Laboratories that screen samples day and night need microplates carried between readers, washers and stacks without a person standing by. They need a six-axis laboratory arm with a microplate gripper, standing on the deck of an automated workstation. It works indoors at room temperature, with frequent starts and stops, beside open samples. Its outside must be easy to wipe, and its drives must be covered.

A separate cabinet already holds six servo amplifiers, 200 V three-phase servo power, brake outputs and 24 V. If power fails, the arm must stay where it is and keep hold of its plate. It must still know its position after its cables have been unplugged.

| Target or limit | Value |
|---|---|
| Yearly volume | 400 |
| Reach, shoulder axis to wrist centre | 532 mm |
| Nearest wrist centre to shoulder axis | 210 mm or less |
| Payload at the tool flange, besides the gripper | 3 kg, arm stretched level |
| Speed | main axes 150°/s, wrist axes 300°/s, or more |
| Turn about the base | ±140° or more |
| Repeatability | ±0.05 mm |
| Fixed base with plugs, without cables | at most 250 mm wide, 400 mm deep |
| Mass, with gripper and everything fixed to the deck | at most 35 kg |
| Plate | 85.48 mm across the gripped sides (ANSI/SLAS 1), 300 g |
| Free space beside the plate, gripper open | 5 mm or more each side |
| Tool face | ISO 9409-1-31.5-4-M5 |
| Deck | four holes for M8 bolts from below, on a 196 mm square |

The designer's answer:

**What the stretched arm asks**

The worst static case is the arm held level with 3 kg at the flange. With estimated masses times levers from the shoulder, that is 5.5×0.12 + 1.8×0.26 + 2.7×0.40 + 1.2×0.55 + 1.8×0.67 + 3×0.62 = 5.9 kg m, or 58 N m. These masses are estimates, so I add a tenth and size the shoulder for 64 N m.

**Links that reach far and fold close**

1. The lower arm is 260 mm long. The forearm is 270 mm, offset 30 mm at the elbow. Stretched, they give 260 + √(270² + 30²) = 532 mm. With the elbow folded 55° below square, the wrist centre comes within 188 mm of the shoulder. A 350/180 split reaches as far but, at the same fold, stops at 254 mm and misses the limit.

2. The lower arm is a fork. Its two cheeks straddle the turret and the elbow, with drives on one side and cables on the other. A one-sided arm saves bearings and in-line boring. But its one reducer would carry the 16 kg of moving load about 60 mm to one side, a steady 9 N m of tilt, and the cables would have to share the reducer's 21 mm bore. In the fork they pass a hollow trunnion of 42 mm bore.

**Gearing without backlash, motors off the joints**

3. All six joints use strain wave reducers. One arc minute of play in a planetary gearbox moves the flange by 622 mm × 0.00029 = 0.18 mm, over three times the repeatability allowed.

4. J1 to J5 are driven through toothed belts. A motor in line with the shoulder reducer would end 184 mm from the middle plane; the arm cover ends at 99 mm. J6 is short enough for its motor to sit in line inside the wrist.

5. J2 gets a 100 W motor. An 80 W motor with a top speed of 6000 rpm allows only 240:1 at 150°/s: 0.255 × 240 × 0.75 = 46 N m. The 100 W motor runs to 7000 rpm, and gives 0.318 × 121 × 52/23 × 0.75 = 65.3 N m.

| Axis | Motor | Needed, static | Rated | Motor speed at axis speed |
|---|---|---|---|---|
| J1 | 80 W | acceleration only | 31.3 N m | 5470 rpm at 200°/s |
| J2 | 100 W | 64 N m | 65.3 N m | 6840 rpm at 150°/s |
| J3 | 80 W | about 25 N m | 30.6 N m | 5070 rpm at 190°/s |
| J4 | 30 W | about 5.6 N m | 7 N m | 5100 rpm at 300°/s |
| J5 | 30 W | about 5.6 N m | 7 N m | 5000 rpm at 300°/s |
| J6 | 30 W | about 0.9 N m | 3.5 N m | 3500 rpm at 420°/s |

6. Crossed roller bearings in the reducers carry the links. J1's allows 156 N m of tilt against 64 static. J2, J3 and J5 have a ball bearing on the opposite side as well.

7. J2's peak torque is 163 N m. Its case is held by twelve M4 screws on a 94 mm circle: 12 × 4.5 kN × 0.15 × 47 mm = 380 N m of grip. Ten M5 on 46 mm hold the output: 10 × 7.5 kN × 0.15 × 23 mm = 259 N m.

**Stopping, holding and remembering**

8. Every joint motor has a spring-applied brake and a multi-turn encoder. A lithium cell in the connector box feeds the encoders through a small board on the arm's side of the plugs, so the counts survive unplugging.

9. J1 to J3 have steel dogs that meet rubber buffers 2.5° beyond the software limits. At J2, 163 N m at 43 mm puts 3.8 kN on the dog. With a 7.25 mm lever and a 14 × 12 mm section, the bending stress is about 80 MPa, against a yield of over 300 MPa for C45. The blow of a moving arm comes on top, and must be worked out from the buffer's travel.

**A base that comes off and returns to its place**

10. The arm stands on a 220 mm square, 20 mm thick aluminium sub-plate that takes the deck's M8 bolts. The foot is screwed to it from above, on a 150 mm square, and located by a round pin and a diamond pin. The arm can be lifted for work on the J1 drive from below and goes back to the same position. Bolting the foot straight to the deck would put those bolts under the workstation at each service.

**Holding a plate without power**

11. A left-and-right-hand screw, 5 mm with 0.8 mm lead, moves both jaws on one guide. Its lead angle is about 3°, so it locks itself. An air gripper would need a supply that the cabinet lacks, and a separate lock.

12. Each jaw presses with 20 N. At an assumed friction of 0.5, the two fingers hold 20 N against the plate's 2.9 N. At the motor's 45 N limit the finger's 5 × 6 mm section, 89.5 mm from the middle of the pads, sees 134 MPa in bending. The fingers are 420 stainless steel, which yields at about 345 MPa even when annealed. Each jaw also carries a shield of 0.5 mm stainless steel, which moves 0.3 mm under the gripper's cover and keeps the jaw's window covered. Without it, 11 mm of the window's length would stand open beside the jaw. An end of the window comes as far as 25 mm from the jaw's middle, so the shield reaches 26 mm each way.

**Cables that twist one joint at a time**

13. The harness rises through J1, leaves the turret by the shoulder trunnion, climbs under one arm cover, enters the elbow by the second trunnion and follows J4. Clips, a connector and a bush hold it between joints. Printed sleeves line the fast shafts at J1 and J4. The gripper's cable runs outside from the forearm, with slack for the wrist.

**Making 400 a year**

- Base, connector box, turret, lower arm, elbow, forearm and wrist: sand-cast A356, machined and painted. The moving links have mostly 6 mm walls. They need 1.5° of draft and 2 mm of stock on milled faces. Cutting the lower arm from solid would start with a block of about 20 kg; die-casting tools are too much for 400.
- Covers of the arm: moulded PC-ABS, 2.5 mm walls, with screw wells that the mould can release.
- Turntable, trunnions, stop blocks and tool flange: C45, turned or milled.
- Pulleys, motor bracket and the gripper's adapter, body, jaws and bearing caps: 6061 aluminium, turned or milled.
- Motor plates and connector plate: laser-cut steel.
- Jaw shields: 0.5 mm stainless steel, laser-cut and bent.
- Buffers, pads and lead bush: NBR cut from sheet.
- Bought: reducers, motors, belts, bearings, guide, screw, connectors, sensor and cell.

**Assembly and service**

1. Build the J1 reducer and motor bracket onto the turntable, join it to the base, and fit the J1 motor and belt from below.
2. Screw the base to the sub-plate; add the connector box and its board.
3. Fit the J2 motor with its belt hung on the pinion, then lower the turret over it.
4. Slide the lower arm over the turret, held 1.5 mm to the drive side to pass a dowel. Add the J2 reducer, trunnion and stop.
5. Add elbow, J3 drive, forearm, J4 drive, wrist, J5 and J6 in turn.
6. Clip the harness and close the covers. Each belt is tensioned as its drive is fitted, J2's by a jack screw through a plugged port.
7. Build and try the gripper on the bench, with the jaws' shields on before the fingers, then screw it on whole.

**Check against the brief**

| Target | Verdict |
|---|---|
| 400 a year | processes chosen for it; not costed |
| Reach 532 mm | met, 531.7 rounded |
| Nearest 210 mm | met, 188 mm; 201 mm once J3's lower limit is moved up 3° |
| Payload 3 kg | to be tested; by calculation J2 uses up to 98% of its rating |
| Speeds | met by the gearing, slowest main axis 150°/s, slowest wrist axis 300°/s; with full payload not shown: 64 N m at 150°/s takes 168 W from J2's 100 W motor, and with losses J3 to J5 also exceed their motors' rated power, so the short-time torque of all four motors at full speed must be worked out, then tested |
| Turn ±140° | met, ±160° |
| Repeatability ±0.05 mm | to be tested |
| Base 250 × 400 mm | met, 220 × 362 mm |
| Mass 35 kg | met, 29.2 kg |
| Plate and 5 mm free | met; the narrower pair of pads opens to just under 99.6 mm, more than 6 mm each side |
| Tool face, deck holes | met: four M5 on a 31.5 mm circle, four M8 on a 196 mm square |
| Holds arm and plate without power | brakes and self-locking screw; to be tested, once the brakes' torques are known: J2's needs 64 / 274 = 0.23 N m |
| Position after unplugging | met by the cell on the arm's side of the plugs |
| Day and night, frequent starts | not shown; the buyer's working cycle is needed to work out the life of reducers, belts and harness, and the heat of the enclosed motors |
| Wipeable, drives covered | drives covered, met in the arm, but not in the gripper until its cover's holes are plugged; wipeable, missed: the covers' screw wells, four open holes in the gripper's cover and the gripper's cable loop are hard to wipe. The holes are 10 mm wide and let the flange's screws in; each needs a snap-in plug, which the model lacks. The wells need flush plugs that grip in the sockets of their screws, and the model lacks them. 38 of the 40 wells also open through the side of their cover, so the plugs would take about twenty shapes, and a socket can stop at any angle. Before release it must be worked out how few shapes can serve and how they grip. The buyer must say whether the loop may stay outside and be wiped by hand with the arm stopped. |

Weak spots that stay open:

- J2 has almost no static margin at full payload. The sum must be redone with the model's masses and the drive's real efficiency; if it fails, J2 needs a stronger motor.
- The peaks of J2, J3 and J5 (163, 70 and 17.9 N m) exceed the tilt that the bearings of J1, J4 and J6 allow (156, 41 and 13 N m), so the controller must limit them.
- The 3 kg applies at the flange. At the fingertips J5 limits the load to about 1.6 kg.
- With this gripper, J5 must stop at +105° instead of +120°, where the gripper's nose nears the forearm's top box.
- The folded forearm clears the lower arm by an estimated 0.8 mm at the hard stop, less than sand castings can vary. J3's lower limit and stop must move up; 3° would still bring the wrist centre to 201 mm. The first castings must then confirm the gap.
- Changing the J2 motor means lifting the turret.

design.py (build123d, millimetres) builds the pieces and their assembly, and ends with product, the parts list, where each made piece names the folder of its shop programs. Its other words: bodies: what moves as one, the first standing still; joins: how the copies of a body hold; joints: a tree, each at 0 in the pose drawn; stops: copies that meet at the end of a range; couples: gears, screws, belts and cables; cables: drawn only; order: each copy with the way it comes from, and how far; show: about six seconds of the product at work; stands: false if it is held, hung or bolted down; mounted: what a wall, door or bench holds; yearly: how many are made in a year; spec: the ratings, loads, sizes and flows of such a product; drives: what moves each axis; tools: tool points with their payload. Part 1 of 5:

FILE: design.py
"""Six-axis laboratory arm of 532 mm reach and 3 kg payload, with a microplate gripper, on its sub-plate."""

import math
from functools import cache
from typing import NamedTuple

from build123d import *


UP = (Align.CENTER, Align.CENTER, Align.MIN)
DOWN = (Align.CENTER, Align.CENTER, Align.MAX)
PITCH = {2.5: 0.45, 3: 0.5, 4: 0.7, 5: 0.8, 6: 1, 8: 1.25, 12: 1.5, 25: 1.5}
CLEARANCE = {2.5: 2.9, 3: 3.4, 4: 4.5, 5: 5.5, 6: 6.6, 8: 9}
HEAD = {2.5: 4.5, 3: 5.5, 4: 7, 5: 8.5, 8: 13}
LEAD_IN = 0.5
SLIP = 0.03  # a pilot is this much under its bore
TIGHT = 0.02  # a reamed hole that grips a pin is this much under it
PIN_SLOT = 1  # a dowel that clocks a part stands in a slot this much longer than wide, which points at the pilot or the first dowel
DRAFT = 1.5
SLOPE = math.tan(math.radians(DRAFT))
STOCK = 2  # left on cast faces that are milled
CAST_WALL = 6
SHELL = 2.5  # wall of the moulded covers
GATE_W, GATE_H, GATE_STUB = 8, SHELL / 2, 0.1  # each cover's edge gate is trimmed to a flat on a side that is turned away, clear of the seat


class Holes(NamedTuple):
    """Like holes that start in the XY plane of a frame and run down its Z axis."""

    frame: Location
    points: list
    d: float
    depth: float
    kind: str  # drill, sink (flat-bottomed), tap (blind), thread (tapped through), ream (all the way), dowel (reamed blind, over a deeper drill), mill, or seat (bored)


class Reducer(NamedTuple):
    """A strain wave unit. Its flange stands on z = 0 and its output face lies at z = -reach."""

    size: int
    flange_d: float
    flange_t: float
    case_pcd: float
    body_d: float
    reach: float
    out_d: float
    out_pcd: float
    spigot_d: float
    boss_d: float
    boss_h: float
    shaft_d: float
    bore: float
    screw: float
    case_screws: int
    out_screw: float
    out_screws: int
    grams: float
    ratio: int
    rated: float
    peak: float
    tilt: float  # the moment that its bearing allows


class Servo(NamedTuple):
    """A servo motor. Its mounting face lies on z = 0 and its shaft points up."""

    side: float
    pilot_d: float
    pcd: float
    screw: float
    shaft_d: float
    stator_l: float
    brake_l: float
    encoder_l: float
    plate_t: float
    plate_l: float
    slot_y: float
    hub_d: float
    bearing_d: float
    grams: float
    watts: int
    top_rpm: int


class Stage(NamedTuple):
    """A toothed belt from a motor to the hollow input shaft of a reducer."""

    reducer: Reducer
    servo: Servo
    wheel: int
    pinion: int
    belt: float
    inboard: bool  # the belt runs at the reducer's output end
    wall: float  # of the link that the output is screwed to


def ring(pcd, count, start=0):
    turns = [math.radians(start + 360 * k / count) for k in range(count)]
    return [(pcd / 2 * math.cos(t), pcd / 2 * math.sin(t)) for t in turns]


def polar(radius, angle):
    return ring(2 * radius, 1, angle)[0]


def corners(x, y, x0=0, y0=0):
    return [(x0 - x, y0 - y), (x0 + x, y0 - y), (x0 + x, y0 + y), (x0 - x, y0 + y)]


def from_below(points):
    return [(x, -y) for x, y in points]


def facing(origin, normal, x_dir=(1, 0, 0)):
    return Plane(origin, x_dir=x_dir, z_dir=normal).location


def top(z):
    return Pos(0, 0, z)


def bottom(z):
    return facing((0, 0, z), (0, 0, -1))


def near(y):
    return facing((0, -y, 0), (0, -1, 0))


def far(y):
    return facing((0, y, 0), (0, 1, 0), (-1, 0, 0))


def front(x):
    return facing((x, 0, 0), (1, 0, 0), (0, 1, 0))


def rear(x):
    return facing((x, 0, 0), (-1, 0, 0), (0, -1, 0))


CENTRE = [(0, 0)]

# Axes
SHOULDER_Z = 290
LOWER_ARM = 260
ELBOW_OFFSET = 30
FOREARM = 270
WRIST = 90
LEAN = 16
DROOP = 15
J1_RANGE, J2_RANGE = (-160, 160), (-85, 90)
J3_RANGE = (-55, 175)  # from square; with the lower arm's swing the forearm covers -145 to +260 against the ground
J4_RANGE, J5_RANGE, J6_RANGE = (-170, 170), (-120, 120), (-360, 360)

# Drives
# The reducers' gear sets, flanges and torques are those of the high-torque series. Their maker builds them into short hollow-shaft cases to the robot maker's drawing
SIZE_25 = Reducer(25, 107, 10, 96, 86, 26, 70, 56, 42, 80, 5, 30, 21, 5, 8, 5, 8, 1500, 100, 87, 204, 156)
# The shoulder's flange fits between the arm cover's bosses, and its output screws are reached through the support bearing's bore
SHOULDER_25 = SIZE_25._replace(flange_d=102, flange_t=8, case_pcd=94, out_pcd=46, spigot_d=35, boss_d=67, boss_h=7, screw=4, case_screws=12, out_screws=10, grams=1330, ratio=120, peak=217)
SIZE_17 = Reducer(17, 79, 7, 71, 63, 21, 50, 40, 30, 48, 4, 26, 17, 4, 6, 5, 8, 680, 100, 31, 70, 64)
SIZE_14 = Reducer(14, 73, 5, 65, 56, 18, 42, 34, 26, 38, 3, 22, 14, 3, 6, 3, 8, 450, 50, 7, 23, 41)
SIZE_11 = Reducer(11, 57, 5, 50, 43, 18, 32, 13, 0, 36, 3, 12, 5, 3, 6, 3, 4, 200, 50, 3.5, 8.3, 13)
SERVO_80 = Servo(40, 30, 46, 4, 8, 45, 22, 18, 4, 46, 27, 15, 16, 700, 80, 6000)
SERVO_100 = SERVO_80._replace(stator_l=50, grams=750, watts=100, top_rpm=7000)
SERVO_30 = Servo(25, 20, 28, 3, 5, 36, 17, 15, 3, 30, 19, 13, 11, 260, 30, 6000)
J1 = Stage(SIZE_25, SERVO_80, 52, 32, 225, True, 12)
J2 = Stage(SHOULDER_25, SERVO_100, 52, 23, 306, True, 7)
J3 = Stage(SIZE_17, SERVO_80, 48, 30, 408, False, 7)
J4 = Stage(SIZE_14, SERVO_30, 40, 20, 165, True, 7)
J5 = Stage(SIZE_14, SERVO_30, 40, 20, 300, False, 5)
RATED_RPM, OVERLOAD, EFFICIENCY = 3000, 2.5, 0.75
OUTPUT_PROUD, OUTPUT_SUNK, SPIGOT_L = 3.5, 2, 4
INPUT_RACE, INPUT_BEARING_W, INPUT_SEAL_W = 3, 4, 2
GUARD_GAP, GUARD_WALL, GUARD_FLANGE, GUARD_POINTS = 0.6, 1, 2, ring(48, 3, 30)
GUARD_SLIP = 0.3  # the J4 guard's flange is this much under the forearm's bore, which centres it
PIN_L = {3: 8, 4: 10, 5: 12}  # a dowel as thick as the screws beside it clocks each case and output; it stands one diameter proud of its link
BELT_PITCH, BELT_W, BELT_T, PITCH_LINE = 3, 6, 1.2, 0.38  # HTD 3M
GROOVE_W, GROOVE_DEPTH, GROOVE_FLANK = 2, 1.25, 18
RIM_T, RIM_H, TEETH_W, HUB_L = 1, 1.8, 8, 5
WHEEL_L = RIM_T + TEETH_W
WHEEL_PILOT, WHEEL_WEB, WHEEL_SCREW, WHEEL_SCREWS = 2.5, 3.5, 2.5, 3
PINION_L = WHEEL_L + HUB_L
PINION_GAP, SHAFT_FLAT, SLOT_TRAVEL, MOTOR_FLANGE = 1, 0.5, 4, 4
MOTOR_BEARING_W = 5
PLUG_SIZES, PLUG_L, PLUG_SUNK, PLUG_Y = [(7, 7), (4.5, 10)], 9, 3.5, 4.5  # power and encoder: neither enters the other's socket


def tip_radius(teeth):
    return teeth * BELT_PITCH / (2 * math.pi) - PITCH_LINE


def span(wheel, pinion, belt):
    """The centre distance that a belt of this pitch length gives."""
    straight = belt - (wheel + pinion) * BELT_PITCH / 2
    step = (wheel - pinion) * BELT_PITCH / math.pi
    return round((straight + math.sqrt(straight**2 - 2 * step**2)) / 4, 1)


def stage_span(stage):
    return span(stage.wheel, stage.pinion, stage.belt)


def wheel_level(stage):
    """Where the reducer's pulley starts, along the reducer's axis."""
    r = stage.reducer
    return -(r.reach + stage.wall + r.out_screw + 1) if stage.inboard else r.flange_t + r.boss_h + 0.5


def motor_level(stage):
    """Where the motor's mounting face lies, along the reducer's axis."""
    beyond = WHEEL_L + RIM_T if stage.inboard else HUB_L - RIM_T
    return wheel_level(stage) - beyond - PINION_GAP - stage.servo.plate_t


def motor_frame(stage, angle):
    """The motor's place in the reducer's frame; its X axis points along the belt."""
    return Rot(0, 0, angle + 180) * Pos(-stage_span(stage), 0, motor_level(stage))


def case_points(r):
    return ring(r.case_pcd, r.case_screws, 180 / r.case_screws)


def output_points(r):
    return ring(r.out_pcd, r.out_screws, 180 / r.out_screws)


def case_pin(r):
    return (r.case_pcd / 2, 0)


def output_pin(r):
    return (r.out_pcd / 2, 0) if r.spigot_d else (5 - r.out_d / 2, 0)


def wheel_pcd(r):
    return (r.shaft_d + r.bore) / 2


def wheel_points(r):
    return ring(wheel_pcd(r), WHEEL_SCREWS)


def flanged(servo):
    """The larger frame is screwed on through its flange; the smaller one has threads in its face."""
    return servo.side == SERVO_80.side


def motor_points(servo):
    return ring(servo.pcd, 2, 45)


def slot_points(servo):
    return [(0, -servo.slot_y), (0, servo.slot_y)]


def plate_half(servo):
    return servo.slot_y + 1.5 * servo.screw


def output_seat(hub, stage, sunk):
    """Where a reducer's output goes in a wall: room for its body if that is sunk in, its face, the spigot's bore, the screws and the dowel."""
    r, through = stage.reducer, stage.wall + STOCK
    face = hub * top(-r.reach)
    room = [Holes(face * top(OUTPUT_SUNK + sunk), CENTRE, r.body_d + 3, sunk, "mill")] if sunk else []
    return room + [
        Holes(face * top(OUTPUT_SUNK), CENTRE, r.out_d + 1, OUTPUT_SUNK, "mill"),
        Holes(face, CENTRE, r.spigot_d, through + 1, "seat"),
        Holes(face, output_points(r), CLEARANCE[r.out_screw], through, "drill"),
        Holes(face, [output_pin(r)], r.out_screw - TIGHT, through, "ream"),
    ]


def head_face(hub, stage):
    """The spot face under the heads of a reducer's output screws."""
    r = stage.reducer
    return Holes(hub * bottom(-r.reach - stage.wall - STOCK - 1), CENTRE, r.out_pcd + HEAD[r.out_screw] + 1.5, STOCK + 1, "mill")


# Hard stops: the dog of a screwed-on steel block passes through one link and runs in an arc groove of the other, between two buffers
DOG_W, DOG_L, DOG_R, DOG_PLAY, OVERRUN = 12, 19, 2, 0.5, 2.5
BLOCK_W, BLOCK_HALF, BLOCK_T, BLOCK_R = 14, 18, 5, 4
BLOCK_POINTS = [(BLOCK_W / 2, -12), (BLOCK_W / 2, 12)]
GROOVE_R, BUFFER_ROOM = 4.5, 0.75  # a buffer has this room to swell on each side


class Stop(NamedTuple):
    frame: Location  # the face that holds the groove
    inner: float  # the dog runs between these radii
    outer: float
    depth: float
    ends: tuple  # the angles at which the dog meets the buffers
    pad: float  # the groove runs on by this angle


def hard_stop(frame, inner, outer, seat, first, last, pad):
    """seat is the height of the block's seat above the groove's face."""
    return Stop(frame, inner, outer, DOG_L - seat + DOG_PLAY, (first - OVERRUN, last + OVERRUN), pad)


# Zeros: each axis is mastered by a gauge pin through two reamed holes, or by a key in two slots
ZERO_D, ZERO_DEPTH, KEY_W, KEY_DEPTH, KEY_L = 4, 5, 4, 2, 8

# Sub-plate
PLATE, PLATE_T, DECK_BOLT = 220, 20, 98
FOOT_BOLT, FOOT_SCREW = 75, 8
DOWELS, DOWEL_D, DOWEL_L = [(50, -76), (-50, 76)], 6, 20
DIAMOND_HEAD = (2, 3.8)  # half diagonals of the second pin's head; with its slip it takes up 0.1 between the two holes
PLATE_TOP_HOLES = [
    Holes(top(PLATE_T), corners(FOOT_BOLT, FOOT_BOLT), FOOT_SCREW, 13.5, "tap"),
    Holes(top(PLATE_T), DOWELS, DOWEL_D - TIGHT, DOWEL_L / 2, "dowel"),
]
PLATE_DECK_HOLES = Holes(bottom(0), corners(DECK_BOLT, DECK_BOLT), FOOT_SCREW, 12, "tap")  # bolted from under the deck

# Base
FOOT, FOOT_T, FOOT_R, FOOT_SEAT = 170, 15, 8, 13.5
DRUM_R, BASE_WALL, DECK_Z, DECK_T = 85, 11, 124, 14
NECK_X, NECK_HALF, NECK_Z, NECK_TOP, NECK_WALL = -108, 68, 7, 121, 8
WINDOW_HALF, WINDOW_Z, WINDOW_H = 40, 52, 56
J1_HUB = top(DECK_Z - OUTPUT_SUNK + SIZE_25.reach)
J1_MOTOR = J1_HUB * motor_frame(J1, 180)
J1_POSTS = J1_MOTOR * bottom(SERVO_80.plate_t)
POST_R = 7
J1_ZERO = polar(95, 215)
BASE_ZERO = [Holes(top(NECK_TOP + 1), [J1_ZERO], 8, 2, "sink"), Holes(top(NECK_TOP - 1), [J1_ZERO], ZERO_D, NECK_WALL, "ream")]
EARTH = Holes(top(FOOT_T - 1), [(-52, -75)], 5, FOOT_T - 1, "thread")  # takes the deck's earth strap
EARTH_SPOT = Holes(top(FOOT_T), EARTH.points, 12, 1, "sink")
BASE_CLIP = Holes(facing((-26, -59, 58), (0, 0, -1), (0, 1, 0)), CENTRE, 4, 8, "tap")
FOOT_HOLES = Holes(bottom(0), corners(FOOT_BOLT, FOOT_BOLT), CLEARANCE[FOOT_SCREW], FOOT_T + 1, "drill")
FOOT_SPOTS = Holes(top(FOOT_T), corners(FOOT_BOLT, FOOT_BOLT), 14, FOOT_T - FOOT_SEAT, "sink")
FOOT_DOWELS = Holes(bottom(0), from_below(DOWELS), DOWEL_D, FOOT_T + 1, "ream")
BOX_POINTS = corners(51, 43, 0, 65)
NECK_HOLES = Holes(rear(NECK_X), BOX_POINTS, 4, NECK_WALL + 1, "thread")
POST_FACES = Holes(J1_POSTS * top(STOCK + 1), slot_points(SERVO_80), 2 * POST_R + 4, STOCK + 1, "sink")
POST_HOLES = Holes(J1_POSTS, slot_points(SERVO_80), 4, 10, "tap")

# Connector box
BOX_L, BOX_HALF, BOX_TOP, BOX_BEVEL, BOX_WALL = 48, 69, 138, 6, 5
BOX_Z, BOX_H = (BOX_TOP + NECK_Z) / 2, BOX_TOP - NECK_Z
BOX_REAR, BOX_FLOOR = NECK_X - BOX_L, NECK_X - BOX_WALL
BOX_MOUTH = rear(BOX_REAR - STOCK) * Pos(0, BOX_Z)
LID_POINTS = corners(62, 57, 0, BOX_Z)
BOARD_L, BOARD_W, BOARD_T, BOARD_Z, BOARD_LIFT = 100, 50, 1.6, 105, 5
BOARD_POINTS, TRUNK_SOCKET, ENCODER_SOCKETS = corners(46, 21), (-37, -3), [(9 * k - 18, -14) for k in range(6)]
BOARD = rear(BOX_FLOOR - BOARD_LIFT) * Pos(0, BOARD_Z)
BOX_SPOTS = Holes(rear(BOX_FLOOR - STOCK - 1), BOX_POINTS, 9, STOCK + 1, "sink")
BOX_HOLES = Holes(rear(BOX_FLOOR), BOX_POINTS, CLEARANCE[4], BOX_WALL + STOCK, "drill")
LID_HOLES = Holes(rear(BOX_REAR), LID_POINTS, 4, 9, "tap")
BOARD_HOLES = Holes(BOARD, BOARD_POINTS, 3, BOARD_LIFT + BOX_WALL, "thread")
EARTH_STUD = Holes(BOARD, [(51, -50)], 4, BOARD_LIFT + BOX_WALL, "thread")
BOARD_FACES = Holes(BOARD * top(STOCK + 1), BOARD_POINTS + EARTH_STUD.points, 12, STOCK + 1, "sink")
LID_T, LUG_T, LUG_L, LUG_LIFT = 4, 0.8, 13, 2.2
SOCKET_Y, SOCKET_W, SOCKET_L, SOCKET_T, SOCKET_H = 27, 43, 93, 4, 27  # housing size 10B of EN 175301-801
SOCKET_CUT, SOCKET_POINTS = (35, 65), corners(16, 41.5)
HOOD_L, HOOD_H, HOOD_SLOPE, GLAND_L, INSERT_L = 73, 43, (22, 15), 22, 9
CODE_D, CODE_AT = 4, (11.5, 26.5)
LATCH_D, LATCH_PINS = 4, [(x, 0, SOCKET_H + 4) for x in (-6, 6)]  # the locking levers hook over these pins of the hood
HOOD_ENTRY = Holes(top(SOCKET_H + HOOD_H), CENTRE, 25, 9, "drill")
SOCKET_HOLES = Holes(top(LID_T), [(x + s * SOCKET_Y, y) for s in (-1, 1) for x, y in SOCKET_POINTS], 4, LID_T, "thread")
HOLDER_PEGS, PEG_D = [(-23.25, 6), (23.25, -6)], 2.65
CELL_D, CELL_L, CELL_Y, HOLDER_L, HOLDER_W = 14.3, 50.3, 14.5, 57, 17

# Turntable and turret
TABLE_R, TABLE_Z, TABLE_HUB_R, REGISTER_R, REGISTER_H = 100, 125.5, 55, 88, 3
SKIRT_R, SKIRT_Z, SKIRT_T, SKIRT_TOP, FLARE_R = 106, 133, 4, 168, 35
TABLE_TOP, TABLE_HUB_Z = SKIRT_Z + REGISTER_H, J1_HUB.position.Z
RING_D, RING_BORE, RING_T = 2 * SKIRT_R + 1, 2 * TABLE_R + 0.4, 4
TURRET_R, TURRET_SHOULDER, CONE_R, CONE_TOP = 85, 212, 58, 249
BARREL_R, BARREL_HALF, BARREL_EDGE = 61, 55, 9
BARREL_THROAT = 39  # half the opening for the J2 belt and the harness
RELIEF_R, RELIEF_Z = 67, 241
BACK_X, BACK_HALF, BACK_TOP, BACK_WALL = -85, 50, 246, 8
HATCH_Z, HATCH_H, HATCH_RISE = 202, 82, 9
HATCH = rear(BACK_X) * Pos(0, HATCH_Z)
HATCH_WINDOW = (76, 50)
HATCH_HOLES = Holes(HATCH, corners(39, 31), 4, BACK_WALL + 1.5, "thread")
SKIRT_POINTS, SKIRT_SEAT = ring(190, 12, 20), 139
SKIRT_WELLS = Holes(top(SKIRT_SEAT + 24), SKIRT_POINTS, 8, 24, "sink")
SKIRT_HOLES = Holes(bottom(SKIRT_Z), from_below(SKIRT_POINTS), CLEARANCE[4], SKIRT_SEAT - SKIRT_Z + 1, "drill")
SKIRT_PIN = polar(95, 5)
SKIRT_DOWEL = Holes(bottom(SKIRT_Z), from_below([SKIRT_PIN]), 5, 4, "dowel")
SKIRT_ZERO = Holes(bottom(SKIRT_Z), from_below([J1_ZERO]), ZERO_D + 1, 18, "drill")
SKIRT_REGISTER = Holes(bottom(SKIRT_Z), CENTRE, 2 * REGISTER_R, REGISTER_H + 0.5, "mill")
BRACKET_Y, BRACKET_LEGS, BRACKET_ARCH, BRACKET_KNEE, BRACKET_BAR = (9, 30), (58, 70), 169, 190, 33
BRACKET_POINTS, BRACKET_PINS = ([(s * sum(BRACKET_LEGS) / 2, y) for s in (-1, 1)] for y in (14, 22.5))
BRACKET_SINK = 5.5
J1_DOG = 270
J1_STOP = hard_stop(top(DECK_Z), 60, 60 + BLOCK_W, TABLE_TOP - DECK_Z, J1_DOG + J1_RANGE[0], J1_DOG + J1_RANGE[1], 14)
J1_BLOCK = Rot(0, 0, J1_DOG) * Pos(J1_STOP.inner, 0, TABLE_TOP)
TABLE_HOLES = [
    Holes(J1_HUB, case_points(SIZE_25), SIZE_25.screw, 12, "tap"),
    Holes(J1_HUB, [case_pin(SIZE_25)], SIZE_25.screw - TIGHT, PIN_L[SIZE_25.screw] - SIZE_25.screw, "dowel"),
    Holes(top(SKIRT_Z), SKIRT_POINTS, 4, SKIRT_Z - TABLE_Z, "thread"),
    Holes(top(SKIRT_Z), [SKIRT_PIN], 5 - TIGHT, SKIRT_Z - TABLE_Z, "ream"),
    Holes(top(SKIRT_Z), [J1_ZERO], ZERO_D, SKIRT_Z - TABLE_Z, "ream"),
    Holes(top(TABLE_TOP), BRACKET_POINTS, CLEARANCE[5], TABLE_TOP - TABLE_Z, "drill"),
    Holes(top(TABLE_TOP), BRACKET_PINS, 4 - TIGHT, PIN_L[4] - 4, "dowel"),
    Holes(J1_BLOCK, BLOCK_POINTS, 5, TABLE_TOP - TABLE_Z, "thread"),
]
TABLE_SINKS = Holes(bottom(TABLE_Z), from_below(BRACKET_POINTS), 10, BRACKET_SINK, "sink")

# Lower arm
SHOULDER_R, ELBOW_R, WAIST, BLEND_R = 63, 58, 42, 40
CHEEK_IN, CHEEK_FLOOR, CHEEK_SEAT, J2_SEAT, ARM_RIM = 58, 64, 66, 79, 80
J2_PAD_R = 59  # the pad for the J2 reducer runs into the cheek's wall
TRUNK_HALF, LOW_GAP, HIGH_GAP = 36, 64, 103
TRUNK_KNEE, TRUNK_RAKE = 106, 18  # above the knee the front wall leans back, for the corners of the folded forearm as it rolls
COVER_RISE, COVER_ROUND = 19, 17
COVER_POINTS = [(0, -58), (-58, 0), (58, 0), (-38, 50), (38, 50), (-37, 208), (37, 208), (-53, LOWER_ARM), (53, LOWER_ARM), (0, LOWER_ARM + 53)]
COVER_SEAT = 3
COVER_PLAY = 0.3  # the long arm covers have the coarse holes of ISO 273, for the scatter of their shrinkage
J2_HUB, J3_HUB = far(J2_SEAT), far(CHEEK_SEAT)
J2_BELT_TILT = 15
J2_MOTOR = top(SHOULDER_Z) * J2_HUB * motor_frame(J2, J2_BELT_TILT - 90)
J3_MOTOR = top(LOWER_ARM) * J3_HUB * motor_frame(J3, -90)
BRACKET_THREADS = Holes(J2_MOTOR, slot_points(J2.servo), 4, 10, "tap")
BRACKET_FEET = [Holes(bottom(TABLE_TOP), from_below(BRACKET_POINTS), 5, 13, "tap"), Holes(bottom(TABLE_TOP), from_below(BRACKET_PINS[:1]), 4, 5, "dowel")]
BRACKET_SLOT = BRACKET_FEET[1]._replace(points=from_below(BRACKET_PINS[1:]))
TURRET_CLIP = Holes(facing((34, BRACKET_Y[0], 203), (0, -1, 0), (-1, 0, 0)), CENTRE, 4, 8, "tap")
TURRET_STUD = Holes(near(-BRACKET_Y[0]) * Pos(52, 182), CENTRE, 4, 8, "tap")
# A jack screw presses the J2 motor's plate away from the reducer; its key comes through a plugged port in the barrel
JACK = Holes(J2_MOTOR * front(BRACKET_BAR), [(0, J2.servo.plate_t / 2)], 3, BRACKET_BAR - (J2.servo.plate_l + SLOT_TRAVEL) / 2, "thread")
KEY_PORT, KEY_PORT_L, KEY_PORT_SPOT = 6, 8, 7


def key_port(point):
    """A plugged hole in the turret's far wall; through it a hex key reaches a screw that holds the J2 belt's tension."""
    x, _, z = (J2_MOTOR * Pos(point)).position
    floor = math.sqrt(TURRET_R**2 - (abs(x) + KEY_PORT_SPOT / 2) ** 2) - 0.5
    return Holes(far(round(floor, 1)) * Pos(-x, z), CENTRE, KEY_PORT, KEY_PORT_L, "thread")


KEY_PORTS = [key_port(point) for point in slot_points(J2.servo)]
JACK_PORT = Holes(J2_MOTOR * front(stage_span(J2) + BARREL_R - 0.5), JACK.points, KEY_PORT, CAST_WALL + 0.5, "thread")
MOTOR_WINDOW = (-30, 24, 22)  # along the belt, and half across
CLIPS = Holes(near(CHEEK_SEAT), [(-16, 75), (-16, 190)], 4, CHEEK_SEAT - CHEEK_IN, "thread")
ARM_STUD = Holes(near(CHEEK_SEAT) * Pos(20, 168), CENTRE, 4, CHEEK_SEAT - CHEEK_IN, "thread")
BRACE_HOLES = [Holes(Rot(0, -angle, 0) * front(SHOULDER_R + 0.2), [(-69, 0)], 4, CAST_WALL + 1, "thread") for angle in (145, 165)]  # for a transport brace; set screws blank them


class Clip(NamedTuple):
    """A P-clip: where its eye lies, seen from its screw hole, and its bore."""

    reach: float
    lift: float
    bore: float


CLIP, SMALL_CLIP, CLIP_T = Clip(16, 18, 17), Clip(11, 8, 10), 1.5


class Trunnion(NamedTuple):
    """A hollow stub that carries the support bearing; the harness passes through it."""

    seat: float
    flange_d: float
    flange_t: float
    pilot_d: float
    pcd: float
    screw: float
    bore: float
    bearing: tuple
    bearing_y: float
    shoulder_d: float


ARM_TRUNNION = Trunnion(CHEEK_SEAT, 84, 4, 66, 75, 4, 42, (50, 65, 7), 52, 60)
WRIST_TRUNNION = Trunnion(41, 62, 3, 43, 53, 3, 24, (30, 42, 7), 33, 40)
BEARING_GRIP, BEARING_FLOAT = 0.01, 0.4  # the journal is ground to k5; the outer ring finds its place in a G7 seat, clear of its shoulder, and is bonded there
STOP_R, J2_DOG, J3_DOG = 36, 90, 290
J2_STOP = hard_stop(top(SHOULDER_Z) * near(BARREL_HALF), STOP_R, STOP_R + BLOCK_W, CHEEK_SEAT - BARREL_HALF, J2_DOG - J2_RANGE[1], J2_DOG - J2_RANGE[0], 47)
J3_STOP = hard_stop(near(BARREL_HALF), STOP_R, STOP_R + 8, CHEEK_SEAT - BARREL_HALF, J3_DOG - J3_RANGE[1], J3_DOG - J3_RANGE[0], 47)
ARM_EYES = [Rot(0, -J2_DOG, 0), top(LOWER_ARM) * Rot(0, -J3_DOG, 0)]  # each X axis points at a dog
ARM_BLOCKS = [eye * near(CHEEK_SEAT) * Pos(STOP_R, 0) for eye in ARM_EYES]
TRUNNION_FLAT = STOP_R - 0.3
J2_ZERO, J3_ZERO = polar(47, 250), polar(47, 50)


def trunnion_points(t):
    return ring(t.pcd, 4, 45)


def trunnion_seat(place, t, web):
    face = place * near(t.seat)
    return [
        Holes(face * top(STOCK + 1), CENTRE, t.flange_d + 8, STOCK + 1, "mill"),
        Holes(face, CENTRE, t.pilot_d, web + 1, "seat"),
        Holes(face, trunnion_points(t), t.screw, web, "thread"),
    ]


def case_seat(hub, r, web, room):
    """Where a reducer's case goes in a wall; in a thick wall the screws' and the dowel's holes are blind."""
    blind = web > 4 * r.screw
    screws = (2.5 * r.screw, "tap") if blind else (web, "thread")
    pin = (PIN_L[r.screw] - r.screw, "dowel") if blind else (web, "ream")
    return [
        Holes(hub * top(room), CENTRE, r.flange_d + 2, room, "mill"),
        Holes(hub, CENTRE, r.body_d, web + 1, "seat"),
        Holes(hub, case_points(r), r.screw, *screws),
        Holes(hub, [case_pin(r)], r.screw - TIGHT, *pin),
    ]


def bearing_seat(place, t, wall):
    """The support bearing's bore and shoulder in the inner link."""
    face = place * near(t.bearing_y + 1)
    return [
        Holes(face * top(4), CENTRE, t.bearing[1] + 3, 4, "mill"),
        Holes(face, CENTRE, t.bearing[1] + SLIP, t.bearing[2] + 1 + BEARING_FLOAT, "seat"),
        Holes(face, CENTRE, t.shoulder_d, wall, "mill"),
    ]


ARM_WEB = CHEEK_SEAT - CHEEK_IN
J3_PAD = J3_MOTOR.position.Y
ARM_FAR_HOLES = [
    *case_seat(J2_HUB, J2.reducer, J2_SEAT - CHEEK_IN, STOCK + 1),
    *case_seat(top(LOWER_ARM) * J3_HUB, SIZE_17, ARM_WEB, STOCK + 1),
    Holes(J3_MOTOR * top(STOCK + 1), slot_points(SERVO_80), 18, STOCK + 1, "sink"),
    *[Holes(J3_MOTOR, [point], 4, J3_PAD - CHEEK_IN, kind) for point, kind in zip(slot_points(SERVO_80), ("thread", "tap"))],  # the front one ends blind in the trunk's wall
    Holes(far(ARM_RIM), COVER_POINTS, 4, 9, "tap"),
]
ARM_ZEROS = Holes(near(CHEEK_SEAT), [J2_ZERO, (J3_ZERO[0], LOWER_ARM + J3_ZERO[1])], ZERO_D, ARM_WEB, "ream")
ARM_PADS = [*CLIPS.points, (ARM_STUD.frame.position.X, ARM_STUD.frame.position.Z)]
ARM_NEAR_HOLES = [
    *[holes for eye in ARM_EYES for holes in trunnion_seat(eye, ARM_TRUNNION, ARM_WEB)],
    *[Holes(block, BLOCK_POINTS, 5, ARM_WEB, "thread") for block in ARM_BLOCKS],
    Holes(CLIPS.frame * top(STOCK + 1), ARM_PADS, 18, STOCK + 1, "sink"),
    Holes(CLIPS.frame * top(STOCK + 1), ARM_ZEROS.points, 9, STOCK + 1, "sink"),
    CLIPS,
    ARM_STUD,
    ARM_ZEROS,
    Holes(near(ARM_RIM), COVER_POINTS, 4, 9, "tap"),
]
SIDE_BOSS_R, TURRET_INNER, ELBOW_INNER, GROOVE_BACK = 47, 40, 36, 42
J2_WALL_Y = J2_SEAT - J2.reducer.reach - J2.wall - STOCK
TURRET_FAR_HOLES = [
    *output_seat(top(SHOULDER_Z) * J2_HUB, J2, 2),
    *[Holes(port.frame * top(7), CENTRE, KEY_PORT_SPOT, 7, "sink") for port in KEY_PORTS],
    *KEY_PORTS,
]
TURRET_NEAR_HOLES = [
    *bearing_seat(top(SHOULDER_Z), ARM_TRUNNION, 15),
    head_face(top(SHOULDER_Z) * J2_HUB, J2),
    Holes(J2_STOP.frame * top(1), [J2_ZERO], ZERO_D, ZERO_DEPTH + 1, "dowel"),
]

# Elbow housing: rows of x, bottom, top, half width, lower and upper corner radius
ELBOW_REAR, ELBOW_FRONT, COLLAR_R = -48, 56, 54
ELBOW_ROWS = [
    (-50, -52.5, 87, 56.4, 10, 34),
    (-32, -51.5, 86.5, 56, 10, 34),
    (-14, -50.5, 86, 55.6, 10.5, 34.5),
    (4, -48, 85.5, 55.2, 13, 36.5),
    (22, -41.5, 85, 54.8, 24, 42),
    (40, -32, 84.5, 54.4, 40, 48.5),
    (58, -24, 84, COLLAR_R, 53, 53),
]
# Elbow cover: the same, by the depth behind the seam
CAP_ROWS = [
    (0, -52.4, 87, 56.4, 10, 34),
    (11, -51.5, 81, 55.5, 10, 32),
    (22, -49.5, 71, 54, 11, 29),
    (32, -47, 58, 52, 13, 25),
    (40, -40, 43, 49, 14, 20),
    (45, -28, 29, 45, 13, 15),
    (48, -14, 15, 38, 10, 10),
]
CAP_POINTS = [(-48.5, -38), (48.5, -38), (-46, 63), (46, 63)]
CAP_HOLES = Holes(rear(ELBOW_REAR), CAP_POINTS, 4, 9, "tap")
CAP_NOTCHES = [(22, 198), (22, 342), (11, 145), (11, 35)]  # from this depth, and this way, each well opens through the side, where its wall would run out thin
J4_HUB = front(ELBOW_FRONT - OUTPUT_SUNK + SIZE_14.reach)
J4_MOTOR = top(ELBOW_OFFSET) * J4_HUB * motor_frame(J4, -90)
J4_POSTS = J4_MOTOR * bottom(SERVO_30.plate_t)
ELBOW_WALL_X = ELBOW_FRONT - OUTPUT_SUNK - J4.wall - STOCK
J4_POST_R = 5
ELBOW_FRONT_HOLES = output_seat(top(ELBOW_OFFSET) * J4_HUB, J4, 0)
# A rib under the roof carries the harness's connector and an earth stud
RIB_X, RIB_T, RIB_Z = -26, 6, 52
BREAK, BREAK_D, BREAK_ENDS, BREAK_FLANGE = rear(RIB_X) * Pos(0, 64), 17, (-20, 16), 2
BREAK_HOLES = Holes(BREAK, [(-13, 0), (13, 0)], 3, RIB_T, "thread")
ELBOW_STUD = Holes(rear(RIB_X) * Pos(27, 59), CENTRE, 4, RIB_T, "thread")
ELBOW_REAR_HOLES = [
    Holes(BREAK, CENTRE, BREAK_D + 1, RIB_T + 1, "mill"),
    BREAK_HOLES,
    ELBOW_STUD,
    head_face(top(ELBOW_OFFSET) * J4_HUB, J4),
    Holes(J4_POSTS * top(STOCK + 1), slot_points(SERVO_30), 2 * J4_POST_R + 6, STOCK + 1, "sink"),
    Holes(J4_POSTS * top(-10), CENTRE, 20, 6.5, "sink"),
]
J4_POST_HOLES = Holes(J4_POSTS, slot_points(SERVO_30), 3, 8, "tap")
SIDE_PLUG = Holes(near(52), [(-30, 62)], 4, 8, "thread")  # for a user's cable clamp; a screw blanks it
ELBOW_FAR_HOLES = output_seat(J3_HUB, J3, 10)
ELBOW_NEAR_HOLES = [
    *bearing_seat(top(0), ARM_TRUNNION, 19),
    head_face(J3_HUB, J3),
    Holes(J3_STOP.frame * top(1), [J3_ZERO], ZERO_D, ZERO_DEPTH + 1, "dowel"),
    Holes(SIDE_PLUG.frame * top(5), SIDE_PLUG.points, 10, 5, "sink"),
    SIDE_PLUG,
]
USER_HOLES = Holes(top(80), [(38, -18), (38, 18)], 4, 7, "thread")  # for a user's equipment; screws blank them
ELBOW_TOP_HOLES = [Holes(USER_HOLES.frame * top(5), USER_HOLES.points, 10, 5, "sink"), USER_HOLES]

# Forearm
COLLAR_REAR, COLLAR_KNEE, COLLAR_END = 57, 74, 104
FORE_REAR, NOSE_R, FORE_CORNER = 102, 45, 6
FORK_IN, FORK_FLOOR, FORE_RIM, FORE_RIM_W = 36, 43, 47, 7.5
THROAT = [(200, 50), (222, 10)]
FORE_RISE, FORE_ROUND = 16, 12
FORE_POINTS = [(108, -40), (108, 40), (215, -41.5), (215, 41.5), (FOREARM + 41, 0)]
J4_SEAT = J4_HUB.position.X + SIZE_14.flange_t
J4_WALL = 8
J5_HUB = far(WRIST_TRUNNION.seat)
J5_MOTOR = Pos(FOREARM, 0, 0) * J5_HUB * motor_frame(J5, 0)
J5_WINDOW = (-22, 16, 14.5)
FORE_WINDOW = (114, 186, 20)
FORE_CLIP = Holes(facing((124, SMALL_CLIP.lift, -SMALL_CLIP.reach), (0, -1, 0), (0, 0, 1)), CENTRE, 4, 8, "tap")  # on a post
FORK_PAD = FORK_FLOOR + 1
FORK_CLIP = Holes(facing((216, -FORK_PAD, -SMALL_CLIP.reach), (0, -1, 0), (0, 0, 1)), CENTRE, 4, 8, "tap")
FORE_STUD = Holes(near(FORK_PAD) * Pos(204, -26), CENTRE, 4, FORK_PAD - FORK_IN, "thread")
J5_ZERO_R, J5_ZERO_D = 33, 3
FORK_WEB = WRIST_TRUNNION.seat - FORK_IN
TOP_BOX_Z, TOP_BOX_POINTS = 44, [(122, -15), (122, 15)]
# Top box: rows of height, rear, front, half width and corner radius
TOP_BOX_ROWS = [(0, 106, 186, 33, 6), (9, 110, 185.5, 32.3, 7), (18, 116, 185, 31, 8), (26, 125, 184, 29, 9), (31, 135, 182, 26, 9), (34, 146, 177, 21, 8)]
BOOT_Y, BOOT_Z, BOOT_D = -10, 8, 10
USER_ENDS, INLINE_L, TIE_Z, TIE_H = (-5.5, 13), 42, 10, 30  # the plug is short, so that the wrist clears it at the end of its travel
LEAD_D, GRIPPER_LEAD_D, MAIN_CABLE_D = 3, 4, 13
FORE_REAR_HOLES = [
    Holes(rear(J4_SEAT - STOCK - 1), CENTRE, SIZE_14.flange_d + 5, STOCK + 1, "mill"),
    Holes(rear(J4_SEAT), CENTRE, SIZE_14.boss_d, SIZE_14.boss_h + GUARD_FLANGE + 0.1, "seat"),
    Holes(rear(J4_SEAT), CENTRE, SIZE_14.boss_d - 4, J4_WALL + 1, "mill"),
    Holes(rear(J4_SEAT), case_points(SIZE_14), 3, J4_WALL, "thread"),
    Holes(rear(J4_SEAT) * Rot(0, 0, 180), [case_pin(SIZE_14)], 3 - TIGHT, J4_WALL, "ream"),
]
FORE_FAR_HOLES = [
    *case_seat(Pos(FOREARM, 0, 0) * J5_HUB, SIZE_14, FORK_WEB, FORE_RIM - WRIST_TRUNNION.seat),
    Holes(J5_MOTOR, slot_points(SERVO_30), 3, J5_MOTOR.position.Y - FORK_IN, "thread"),
    Holes(far(FORE_RIM), [(-x, z) for x, z in FORE_POINTS], 3, 6.5, "tap"),
]
FORE_NEAR_HOLES = [
    *trunnion_seat(Pos(FOREARM, 0, 0), WRIST_TRUNNION, FORK_WEB),
    *[Holes(holes.frame * top(STOCK + 1), CENTRE, 16, STOCK + 1, "sink") for holes in (FORE_CLIP, FORK_CLIP, FORE_STUD)],
    FORK_CLIP,
    FORE_STUD,
    Holes(near(WRIST_TRUNNION.seat), [(FOREARM, J5_ZERO_R)], J5_ZERO_D, FORK_WEB, "ream"),
    Holes(near(FORE_RIM), FORE_POINTS, 3, 6.5, "tap"),
]
TOP_BOX_HOLES = Holes(top(TOP_BOX_Z), TOP_BOX_POINTS, 3, CAST_WALL, "thread")
USER_WAY = Holes(top(TOP_BOX_Z), [(142, BOOT_Y)], 16, CAST_WALL + 1, "mill")

# Wrist
WRIST_R, WRIST_HALF, WRIST_EDGE, NECK_R, NECK_END = 40, 34.5, 4, 34, -83
J6_BORE, J6_ROOM_R, BUSH_T, BUSH_RISE = 58, 18.5, 3, 2.5
TOOL_D, TOOL_T = 40, 15  # ISO 9409-1-31.5-4-M5
TOOL_RECESS, TOOL_RECESS_DEPTH, TOOL_PIN = 20, 6, (15.75, 0)
TOOL_POINTS = ring(31.5, 4, 45)
TOOL_PIN_D, TOOL_PIN_L, TOOL_PIN_HEAD, TOOL_DIAMOND = 5, 16, 6, (1.7, 3.1)  # a diamond head clocks the gripper and leaves the centring to the pilot
J6_HUB = top(TOOL_T - WRIST + SIZE_11.reach)
ADAPTER_T, ADAPTER_WELL = 10, 3.2
ADAPTER_PIN_D = SIZE_11.screw  # pressed into the wrist, this dowel passes a slot of the adapter and ends in that of the J6 reducer
ADAPTER_PIN_L = ADAPTER_T + PIN_L[ADAPTER_PIN_D]
ADAPTER_Z = J6_HUB.position.Z + SIZE_11.flange_t
J6_MOTOR = facing((0, 0, ADAPTER_Z + ADAPTER_T), (0, 0, -1), (0, 1, 0))
O_RING, SEAL_T = 1.5, 7
WRIST_NECK_BORE = Holes(bottom(NECK_END), CENTRE, J6_BORE, ADAPTER_Z + ADAPTER_T - NECK_END, "seat")
WRIST_NECK_HOLES = [
    Holes(bottom(ADAPTER_Z + ADAPTER_T), case_points(SIZE_11), 3, 6.5, "tap"),
    Holes(bottom(ADAPTER_Z + ADAPTER_T), [case_pin(SIZE_11)], ADAPTER_PIN_D - TIGHT, 7, "ream"),
]
WRIST_FAR_HOLES = output_seat(J5_HUB, J5, 11)
VENT = Holes(near(NECK_R - 1), [(0, -64)], 4, NECK_R - J6_BORE / 2, "thread")  # lets the air out while the flange's seal goes in
WRIST_NEAR_HOLES = [
    *bearing_seat(top(0), WRIST_TRUNNION, WRIST_TRUNNION.bearing_y + 1 + WRIST_TRUNNION.seat - SIZE_14.reach - J5.wall),
    Holes(near(WRIST_HALF + 1), [(J5_ZERO_R, 0)], J5_ZERO_D, ZERO_DEPTH + 1, "dowel"),
    Holes(VENT.frame * top(2), VENT.points, 8, 2, "sink"),
    VENT,
]
TOOL_HOLES = [
    Holes(bottom(0), TOOL_POINTS, 5, 8, "tap"),
    Holes(bottom(0), [TOOL_PIN], TOOL_PIN_D, 7, "dowel"),
    Holes(bottom(TOOL_RECESS_DEPTH), output_points(SIZE_11), 6, 3.2, "sink"),
    Holes(bottom(TOOL_RECESS_DEPTH), output_points(SIZE_11), CLEARANCE[3], TOOL_T - TOOL_RECESS_DEPTH, "drill"),
]
TOOL_CLOCK = Holes(top(TOOL_T), [output_pin(SIZE_11)], 3 - TIGHT, PIN_L[3] - 3, "dowel")
# The floors of the slots for the zero keys; each X axis runs out of its slot. The J6 key is on a gauge that fits the flange's dowel hole.
ELBOW_KEY, FORE_KEY = Pos(ELBOW_FRONT, 0, ELBOW_OFFSET + COLLAR_R - KEY_DEPTH), Pos(COLLAR_REAR, 0, COLLAR_R - KEY_DEPTH) * Rot(0, 0, 180)
WRIST_KEY = facing((0, NECK_R - KEY_DEPTH, NECK_END), (0, 1, 0), (0, 0, -1))

# Gripper, measured from the tool flange's face
SPACER_D, SPACER_T, SPIGOT_UP, SPIGOT_DOWN = 66, 6, 4, 2
HAND_REAR, HAND_STEP, HAND_FRONT, HAND_HALF = -44, 32, 79, 72
HAND_BOTTOM, HAND_NOSE, HAND_BEVEL, HAND_WALL = -73, -22, 22, 6
HAND_CEILING, HAND_ROOF, HAND_CORNER = -30, -13, 8.5
HAND_POCKET = (HAND_REAR + HAND_WALL, HAND_FRONT - 5, HAND_HALF - HAND_WALL)
HAND_ATTIC = (HAND_REAR + HAND_WALL, 20, 46)
HAND_BOSS, BOSS_HALF, BOSS_BOTTOM, BOSS_BLEND = 10, 17, -67, 11  # stands out of the rear face
STRIP_W, STRIP_T, TRAY_T = 16, 2, 2
SCREW_X, SCREW_Z, SCREW_D, SCREW_HALF, SCREW_LEAD = 58, -52, 5, 63, 0.8
HAND_PULLEY, HAND_BELT = 20, 117
HAND_SPAN = span(HAND_PULLEY, HAND_PULLEY, HAND_BELT)
HAND_MOTOR = facing((SCREW_X - HAND_SPAN, -PINION_L / 2 - PINION_GAP - SERVO_30.plate_t, SCREW_Z), (0, 1, 0))
RAIL_W, RAIL_H, RAIL_L, RAIL_PITCH, RAIL_SINK = 12, 8, 125, 25, 4.2  # miniature guide of size 12
SLIDE_W, SLIDE_H, SLIDE_L, SLIDE_POINTS = 27, 13, 35, corners(10, 7.5)
JAW_Y, JAW_T, JAW_STEM, JAW_FLANGE, JAW_BOTTOM, NUT_D = 36.5, 22, 13, 5, -88.5, 9
JAW_TOP = HAND_CEILING - SLIDE_H
JAW_CLOSE, JAW_OPEN = 3.5, 7.5  # each jaw; the pads stand 78 to 100 apart, for the 85.48 mm side of an ANSI/SLAS 1 plate
FINGER_T, ROOT_Z, ROOT_H, ROOT_SUNK = 6, -81, 10, 2  # the finger's ground root fits a slot in its jaw
ROOT_PLAY = 0.05  # the root is held against the slot's upper flank while its screws are tightened
SHIELD_T, SHIELD_GAP, SHIELD_PLAY = 0.5, 0.3, 0.2  # the shield moves between the gripper's cover and the finger's root
SHIELD_HALF, SHIELD_REACH, SHIELD_TAB = 11, 26, 11  # it covers its window at both ends of the jaw's travel
FINGER_POINTS = [(-3.2, ROOT_Z), (3.2, ROOT_Z)]
FINGER_BLADE = [(78, -94), (142, -94), (153, -104), (194, -104), (194, -99), (155, -99), (144, -89), (85, -89), (83, -78), (68, -78)]
PAD_L, PAD_W, PAD_T, PAD_X, PAD_Z = 10, 4, 3, (162, 187), -101.5
FRONT_PAD_T = 3.2  # makes up for the finger's bending, so that all four pads bear
END_CAP_D, END_CAP_FLANGE, END_CAP_EYE, END_BEARING = 16, (19, 1), 5, (4, 13, 5)
TRAY_POINTS = corners((HAND_FRONT - HAND_REAR) / 2 - 5, HAND_HALF - 5, (HAND_FRONT + HAND_REAR) / 2)
STAND_W, STAND_FOOT, STAND_TRAVEL = 26, 38, 3
STAND_SCREWS = Holes(bottom(HAND_CEILING), from_below([(26, 12), (26, 22)]), 3, 7, "tap")
HAND_BOARD, HAND_BOARD_L, HAND_BOARD_W = facing((-27, 0, HAND_CEILING), (0, 0, -1), (0, 1, 0)), 112, 20
HAND_BOARD_HOLES = Holes(HAND_BOARD, [(-52, 0), (52, 0)], 3, 7, "tap")
LEAD_SOCKET, MOTOR_SOCKET, SENSOR_SOCKET = (1.5, 0), (-24, 0), (-40, 0)
KEY_WAY_D = 10  # through these holes in the cover the flange's screws go in
SENSOR, SENSOR_AT = (35, 18, 14), (-27, -63.5)  # looks ahead, past the near finger
SENSOR_POINTS = [(-10, 4), (12, 4)]
PORTS, PORT_D = [(-19, -46), (8.5, -46)], 13

STAND_HOLES = [
    Holes(HAND_MOTOR * top(SERVO_30.plate_t), CENTRE, SERVO_30.pilot_d + 0.5, SERVO_30.plate_t, "drill"),
    Holes(HAND_MOTOR * top(SERVO_30.plate_t), motor_points(SERVO_30), CLEARANCE[3], SERVO_30.plate_t, "drill"),
]
HAND_GLAND = Holes(rear(HAND_REAR - HAND_BOSS), [(0, -56)], 12, HAND_BOSS + HAND_WALL, "thread")
BOSS_HOLE = Holes(HAND_GLAND.frame, [(0, -28)], 4, 8, "tap")  # for a cable clamp; a screw blanks it
SENSOR_WAY = Holes(rear(HAND_REAR), [(-SENSOR_SOCKET[0], -52)], 6, HAND_WALL + 1, "drill")
RAIL_HOLES = Holes(top(HAND_NOSE - RAIL_SINK), [(SCREW_X, -RAIL_PITCH), (SCREW_X, RAIL_PITCH)], CLEARANCE[4], HAND_NOSE - HAND_CEILING, "drill")
SHOULDER_HOLES = Holes(top(-20), corners(13, 58, -7), 4, 10, "thread")  # for accessories; screws blank them
TRAY_HOLES = Holes(bottom(HAND_BOTTOM), TRAY_POINTS, 3, 7, "tap")
CAP_LOCKS = Holes(bottom(HAND_BOTTOM), [(SCREW_X, s * (HAND_HALF - HAND_WALL / 2)) for s in (-1, 1)], 3, 13.5, "tap")  # set screws hold the bearing caps
SENSOR_HOLES = Holes(near(HAND_HALF) * Pos(SENSOR_AT), SENSOR_POINTS, 3, 7, "tap")
HAND_SLOT = Holes(top(-SPACER_T), [TOOL_PIN], TOOL_PIN_D, TOOL_PIN_L - TOOL_PIN_HEAD - SPACER_T + 0.5, "mill")  # blind, so that the pin is captive
HAND_TOP_HOLES = [
    Holes(top(-SPACER_T), CENTRE, TOOL_RECESS, SPIGOT_DOWN + 0.5, "seat"),
    Holes(top(-SPACER_T), TOOL_POINTS, CLEARANCE[5], -SPACER_T - HAND_ROOF, "drill"),
    Holes(top(HAND_NOSE), RAIL_HOLES.points, 8, RAIL_SINK, "sink"),
    RAIL_HOLES,
    Holes(SHOULDER_HOLES.frame * top(14), SHOULDER_HOLES.points, 9, 14, "sink"),
    SHOULDER_HOLES,
]


def end_cap_seat(face):
    return [Holes(face, CENTRE, END_CAP_FLANGE[0] + 0.4, END_CAP_FLANGE[1], "mill"), Holes(face * top(-END_CAP_FLANGE[1]), CENTRE, END_CAP_D, HAND_WALL, "seat")]


HAND_NEAR_HOLES = [*end_cap_seat(Pos(SCREW_X, 0, SCREW_Z) * near(HAND_HALF)), Holes(near(HAND_HALF), PORTS, PORT_D, HAND_WALL, "ream"), SENSOR_HOLES]
HAND_FAR_HOLES = end_cap_seat(Pos(SCREW_X, 0, SCREW_Z) * far(HAND_HALF))
NUT_BORE = Holes(near(JAW_T / 2), [(0, SCREW_Z)], NUT_D, JAW_T, "ream")
FINGER_HOLES = Holes(near(JAW_T / 2 - ROOT_SUNK), FINGER_POINTS, 3, 8, "tap")
FINGER_WAYS = Holes(Pos(SCREW_X, 0, FINGER_T), FINGER_POINTS, CLEARANCE[3], FINGER_T, "drill")
JAW_HOLES = Holes(top(JAW_TOP), SLIDE_POINTS, CLEARANCE[3], JAW_FLANGE, "drill")
SHIELD_HOLE = Holes(far(JAW_T / 2), [(0, ROOT_Z)], 3, 6, "tap")
SHIELD_WAY = Holes(far(JAW_T / 2 + SHIELD_T), [(0, ROOT_Z)], CLEARANCE[3], SHIELD_T, "drill")


# ---------------------------------------------------------------- features that many pieces share
def core_depth(holes):
    """How deep the tap drill goes in a blind hole."""
    return holes.depth + 3 * PITCH[holes.d]


def sink(*groups):
    """Cuts holes into the part that is being built."""
    for holes in groups:
        with Locations(*[holes.frame * Pos(x, y) for x, y in holes.points]):
            Cylinder(holes.d / 2, holes.depth + (1.5 if holes.kind == "thread" else 0), align=DOWN, mode=Mode.SUBTRACT)
            if holes.kind == "tap":
                Cylinder((holes.d - PITCH[holes.d]) / 2, core_depth(holes), align=DOWN, mode=Mode.SUBTRACT)
            if holes.kind == "dowel":
                Cylinder(round(holes.d - 0.2, 1) / 2, holes.depth + 1, align=DOWN, mode=Mode.SUBTRACT)
            if holes.kind == "seat":
                Cone(holes.d / 2 - LEAD_IN, holes.d / 2 + LEAD_IN, 2 * LEAD_IN, align=DOWN, mode=Mode.SUBTRACT)


def face_off(frame):
    """Mills away all that stands above the XY plane of a frame."""
    with Locations(frame):
        Box(900, 900, 30, align=UP, mode=Mode.SUBTRACT)


def bosses(frame, points, radius, height, mode=Mode.ADD):
    """Drafted bosses whose tops, of this radius, lie in the XY plane of a frame."""
    with Locations(*[frame * Pos(x, y) for x, y in points]):
        Cone(radius + height * 2 * SLOPE, radius, height, align=DOWN, mode=mode)


def sector(inner, outer, start, end):
    with BuildSketch() as band:
        with BuildLine():
            for r in (inner, outer):
                CenterArc((0, 0), r, start, end - start)
            for angle in (start, end):
                Line(polar(inner, angle), polar(outer, angle))
        make_face()
    face = band.face()
    return face if face.normal_at().Z > 0 else -face


def groove_radii(stop):
    return stop.inner - DOG_PLAY, stop.outer + 2 * DOG_PLAY


def groove_outline(stop):
    with BuildSketch() as groove:
        add(sector(*groove_radii(stop), stop.ends[0] - stop.pad, stop.ends[1] + stop.pad))
        fillet(groove.vertices(), GROOVE_R)
    return groove.face()


def cut_groove(stop):
    mill_out(stop.frame * top(-stop.depth) * groove_outline(stop), stop.depth + 3)


def mill_out(floor, height):
    """Takes away what stands over a face."""
    extrude(floor, amount=height, mode=Mode.SUBTRACT)


def dog_slot(stop):
    """The slot through which a stop block's dog passes, in the block's frame."""
    return oblong(-0.3, stop.outer - stop.inner + 0.3, DOG_W / 2, DOG_R)


def block_outline(grow=0):
    return oblong(-grow, BLOCK_W + grow, BLOCK_HALF + grow, BLOCK_R + grow)


def key_slot(floor):
    with BuildSketch() as slot:
        SlotOverall(2 * KEY_L, KEY_W)
    return floor * slot.face()


def pin_slot(d):
    with BuildSketch() as slot:
        SlotOverall(d + PIN_SLOT, d)
    return slot.face()


def cut_pin_slot(holes):
    """Cuts a dowel's slot, along its frame's X axis, in place of each hole."""
    for point in holes.points:
        mill_out(holes.frame * Pos(*point, -holes.depth) * pin_slot(holes.d), holes.depth)


def profile(points, plane=Plane.XZ):
    with BuildSketch(plane) as sketch:
        with BuildLine():
            Polyline(*points, close=True)
        make_face()
    return sketch.sketch


def oblong(u0, u1, half, r0, r1=None):
    """A rectangle from u0 to u1 along X, with one corner radius at each end."""
    with BuildSketch() as outline:
        with Locations(((u0 + u1) / 2, 0)):
            Rectangle(u1 - u0, 2 * half)
        fillet(outline.vertices().group_by(Axis.X)[0], r0)
        fillet(outline.vertices().group_by(Axis.X)[-1], r1 or r0)
    return outline.face()


def lofted(frame, sections):
    return Solid.make_loft([(frame * top(height) * face).outer_wire() for height, face in sections])


def row_body(frame, rows, wall=0, closed=False):
    """A smooth body through rows of rounded rectangles, or with a wall the room inside it."""
    squeeze = 1 - wall / rows[-1][0] if closed else 1
    return lofted(frame, [(h * squeeze, oblong(u0 + wall, u1 - wall, half - wall, *[r - wall for r in radii])) for h, u0, u1, half, *radii in rows])


def crown(outline, rise, roll, wall=0):
    """A cover that rises from an outline and rolls over into a flat top, or with a wall the room inside it."""
    first, last = math.radians(10), math.radians(78)
    a, b = roll / (math.cos(first) - math.cos(last)), rise / (math.sin(last) - math.sin(first))
    turns = [first + (last - first) * k / 5 for k in range(6)]
    return lofted(top(0), [((b - wall) * math.sin(t) - b * math.sin(first), outline(a * math.cos(first) - (a - wall) * math.cos(t))) for t in turns])


def well_outline(point, way, radius):
    """A round well, or a scallop that runs out through the rim at the angle way."""
    with BuildSketch() as outline:
        if way is None:
            Circle(radius)
        else:
            SlotCenterPoint((5, 0), (10, 0), 2 * radius)
    return Pos(point) * Rot(0, 0, way or 0) * outline.face()


class Cover(NamedTuple):
    """A moulded cover: its outer body, the room under it, and the screws in their wells."""

    outside: Solid
    room: Solid
    points: list
    ways: list
    screw: float
    gate: Location  # at the foot of the outer wall, with X outward
    notches: tuple = ()  # open the mouths of wells through the side
    extra_play: float = 0  # in the screws' holes


def gate_at(x, y, outward):
    return Pos(x, y) * Rot(0, 0, outward)


def gate_bar(cover, start, end, height=GATE_H):
    return cover.gate * Pos(start, 0) * Box(end - start, GATE_W, height, align=(Align.MIN, Align.CENTER, Align.MIN), mode=Mode.PRIVATE)


def cover_bosses(cover):
    return [Solid.extrude_taper(top(-1) * well_outline(p, w, HEAD[cover.screw] / 2 + 2.2), (0, 0, 56), -1) for p, w in zip(cover.points, cover.ways)]


def cover_wells(cover):
    wells = [Solid.extrude_taper(top(COVER_SEAT) * well_outline(p, w, HEAD[cover.screw] / 2 + 0.6), (0, 0, 55), -1) for p, w in zip(cover.points, cover.ways)]
    return wells + list(cover.notches) + [Pos(p) * Solid.make_cylinder((CLEARANCE[cover.screw] + cover.extra_play) / 2, COVER_SEAT + 1) for p in cover.points]


def moulded(cover):
    with BuildPart() as shell:
        add(cover.outside)
        add(gate_bar(cover, -1, GATE_STUB))
        add(cover.room.cut(*cover_bosses(cover)), mode=Mode.SUBTRACT)
        add(cover_wells(cover), mode=Mode.SUBTRACT)
    return shell.part


# ---------------------------------------------------------------- base
def make_sub_plate():
    with BuildPart() as plate:
        with BuildSketch():
            RectangleRounded(PLATE, PLATE, 3)
        extrude(amount=PLATE_T)
        sink(*PLATE_TOP_HOLES, PLATE_DECK_HOLES)
    return plate.part


@cache
def base_outside():
    with BuildPart() as body:
        with BuildSketch(Plane.XY.offset(NECK_Z)) as foot:
            RectangleRounded(FOOT, FOOT, FOOT_R)
        extrude(amount=FOOT_T - NECK_Z, taper=DRAFT)
        extrude(foot.sketch, amount=-NECK_Z - STOCK, taper=DRAFT)
        with Locations(top(NECK_Z)):
            Cone(DRUM_R - 0.5, DRUM_R - 0.5 - (DECK_Z - NECK_Z) * SLOPE, DECK_Z + STOCK - NECK_Z, align=UP)
        fillet(body.edges().filter_by(GeomType.CIRCLE).group_by(Axis.Z)[-1], 4)
        with BuildPart(mode=Mode.PRIVATE) as neck:
            extrude(top(NECK_Z) * oblong(NECK_X - 4.5, 0, NECK_HALF, 4), amount=NECK_TOP - NECK_Z, taper=DRAFT)
            fillet(neck.edges().group_by(Axis.Z)[-1].filter_by(Axis.X), 0.9)
        add(neck.part)
    return body.part
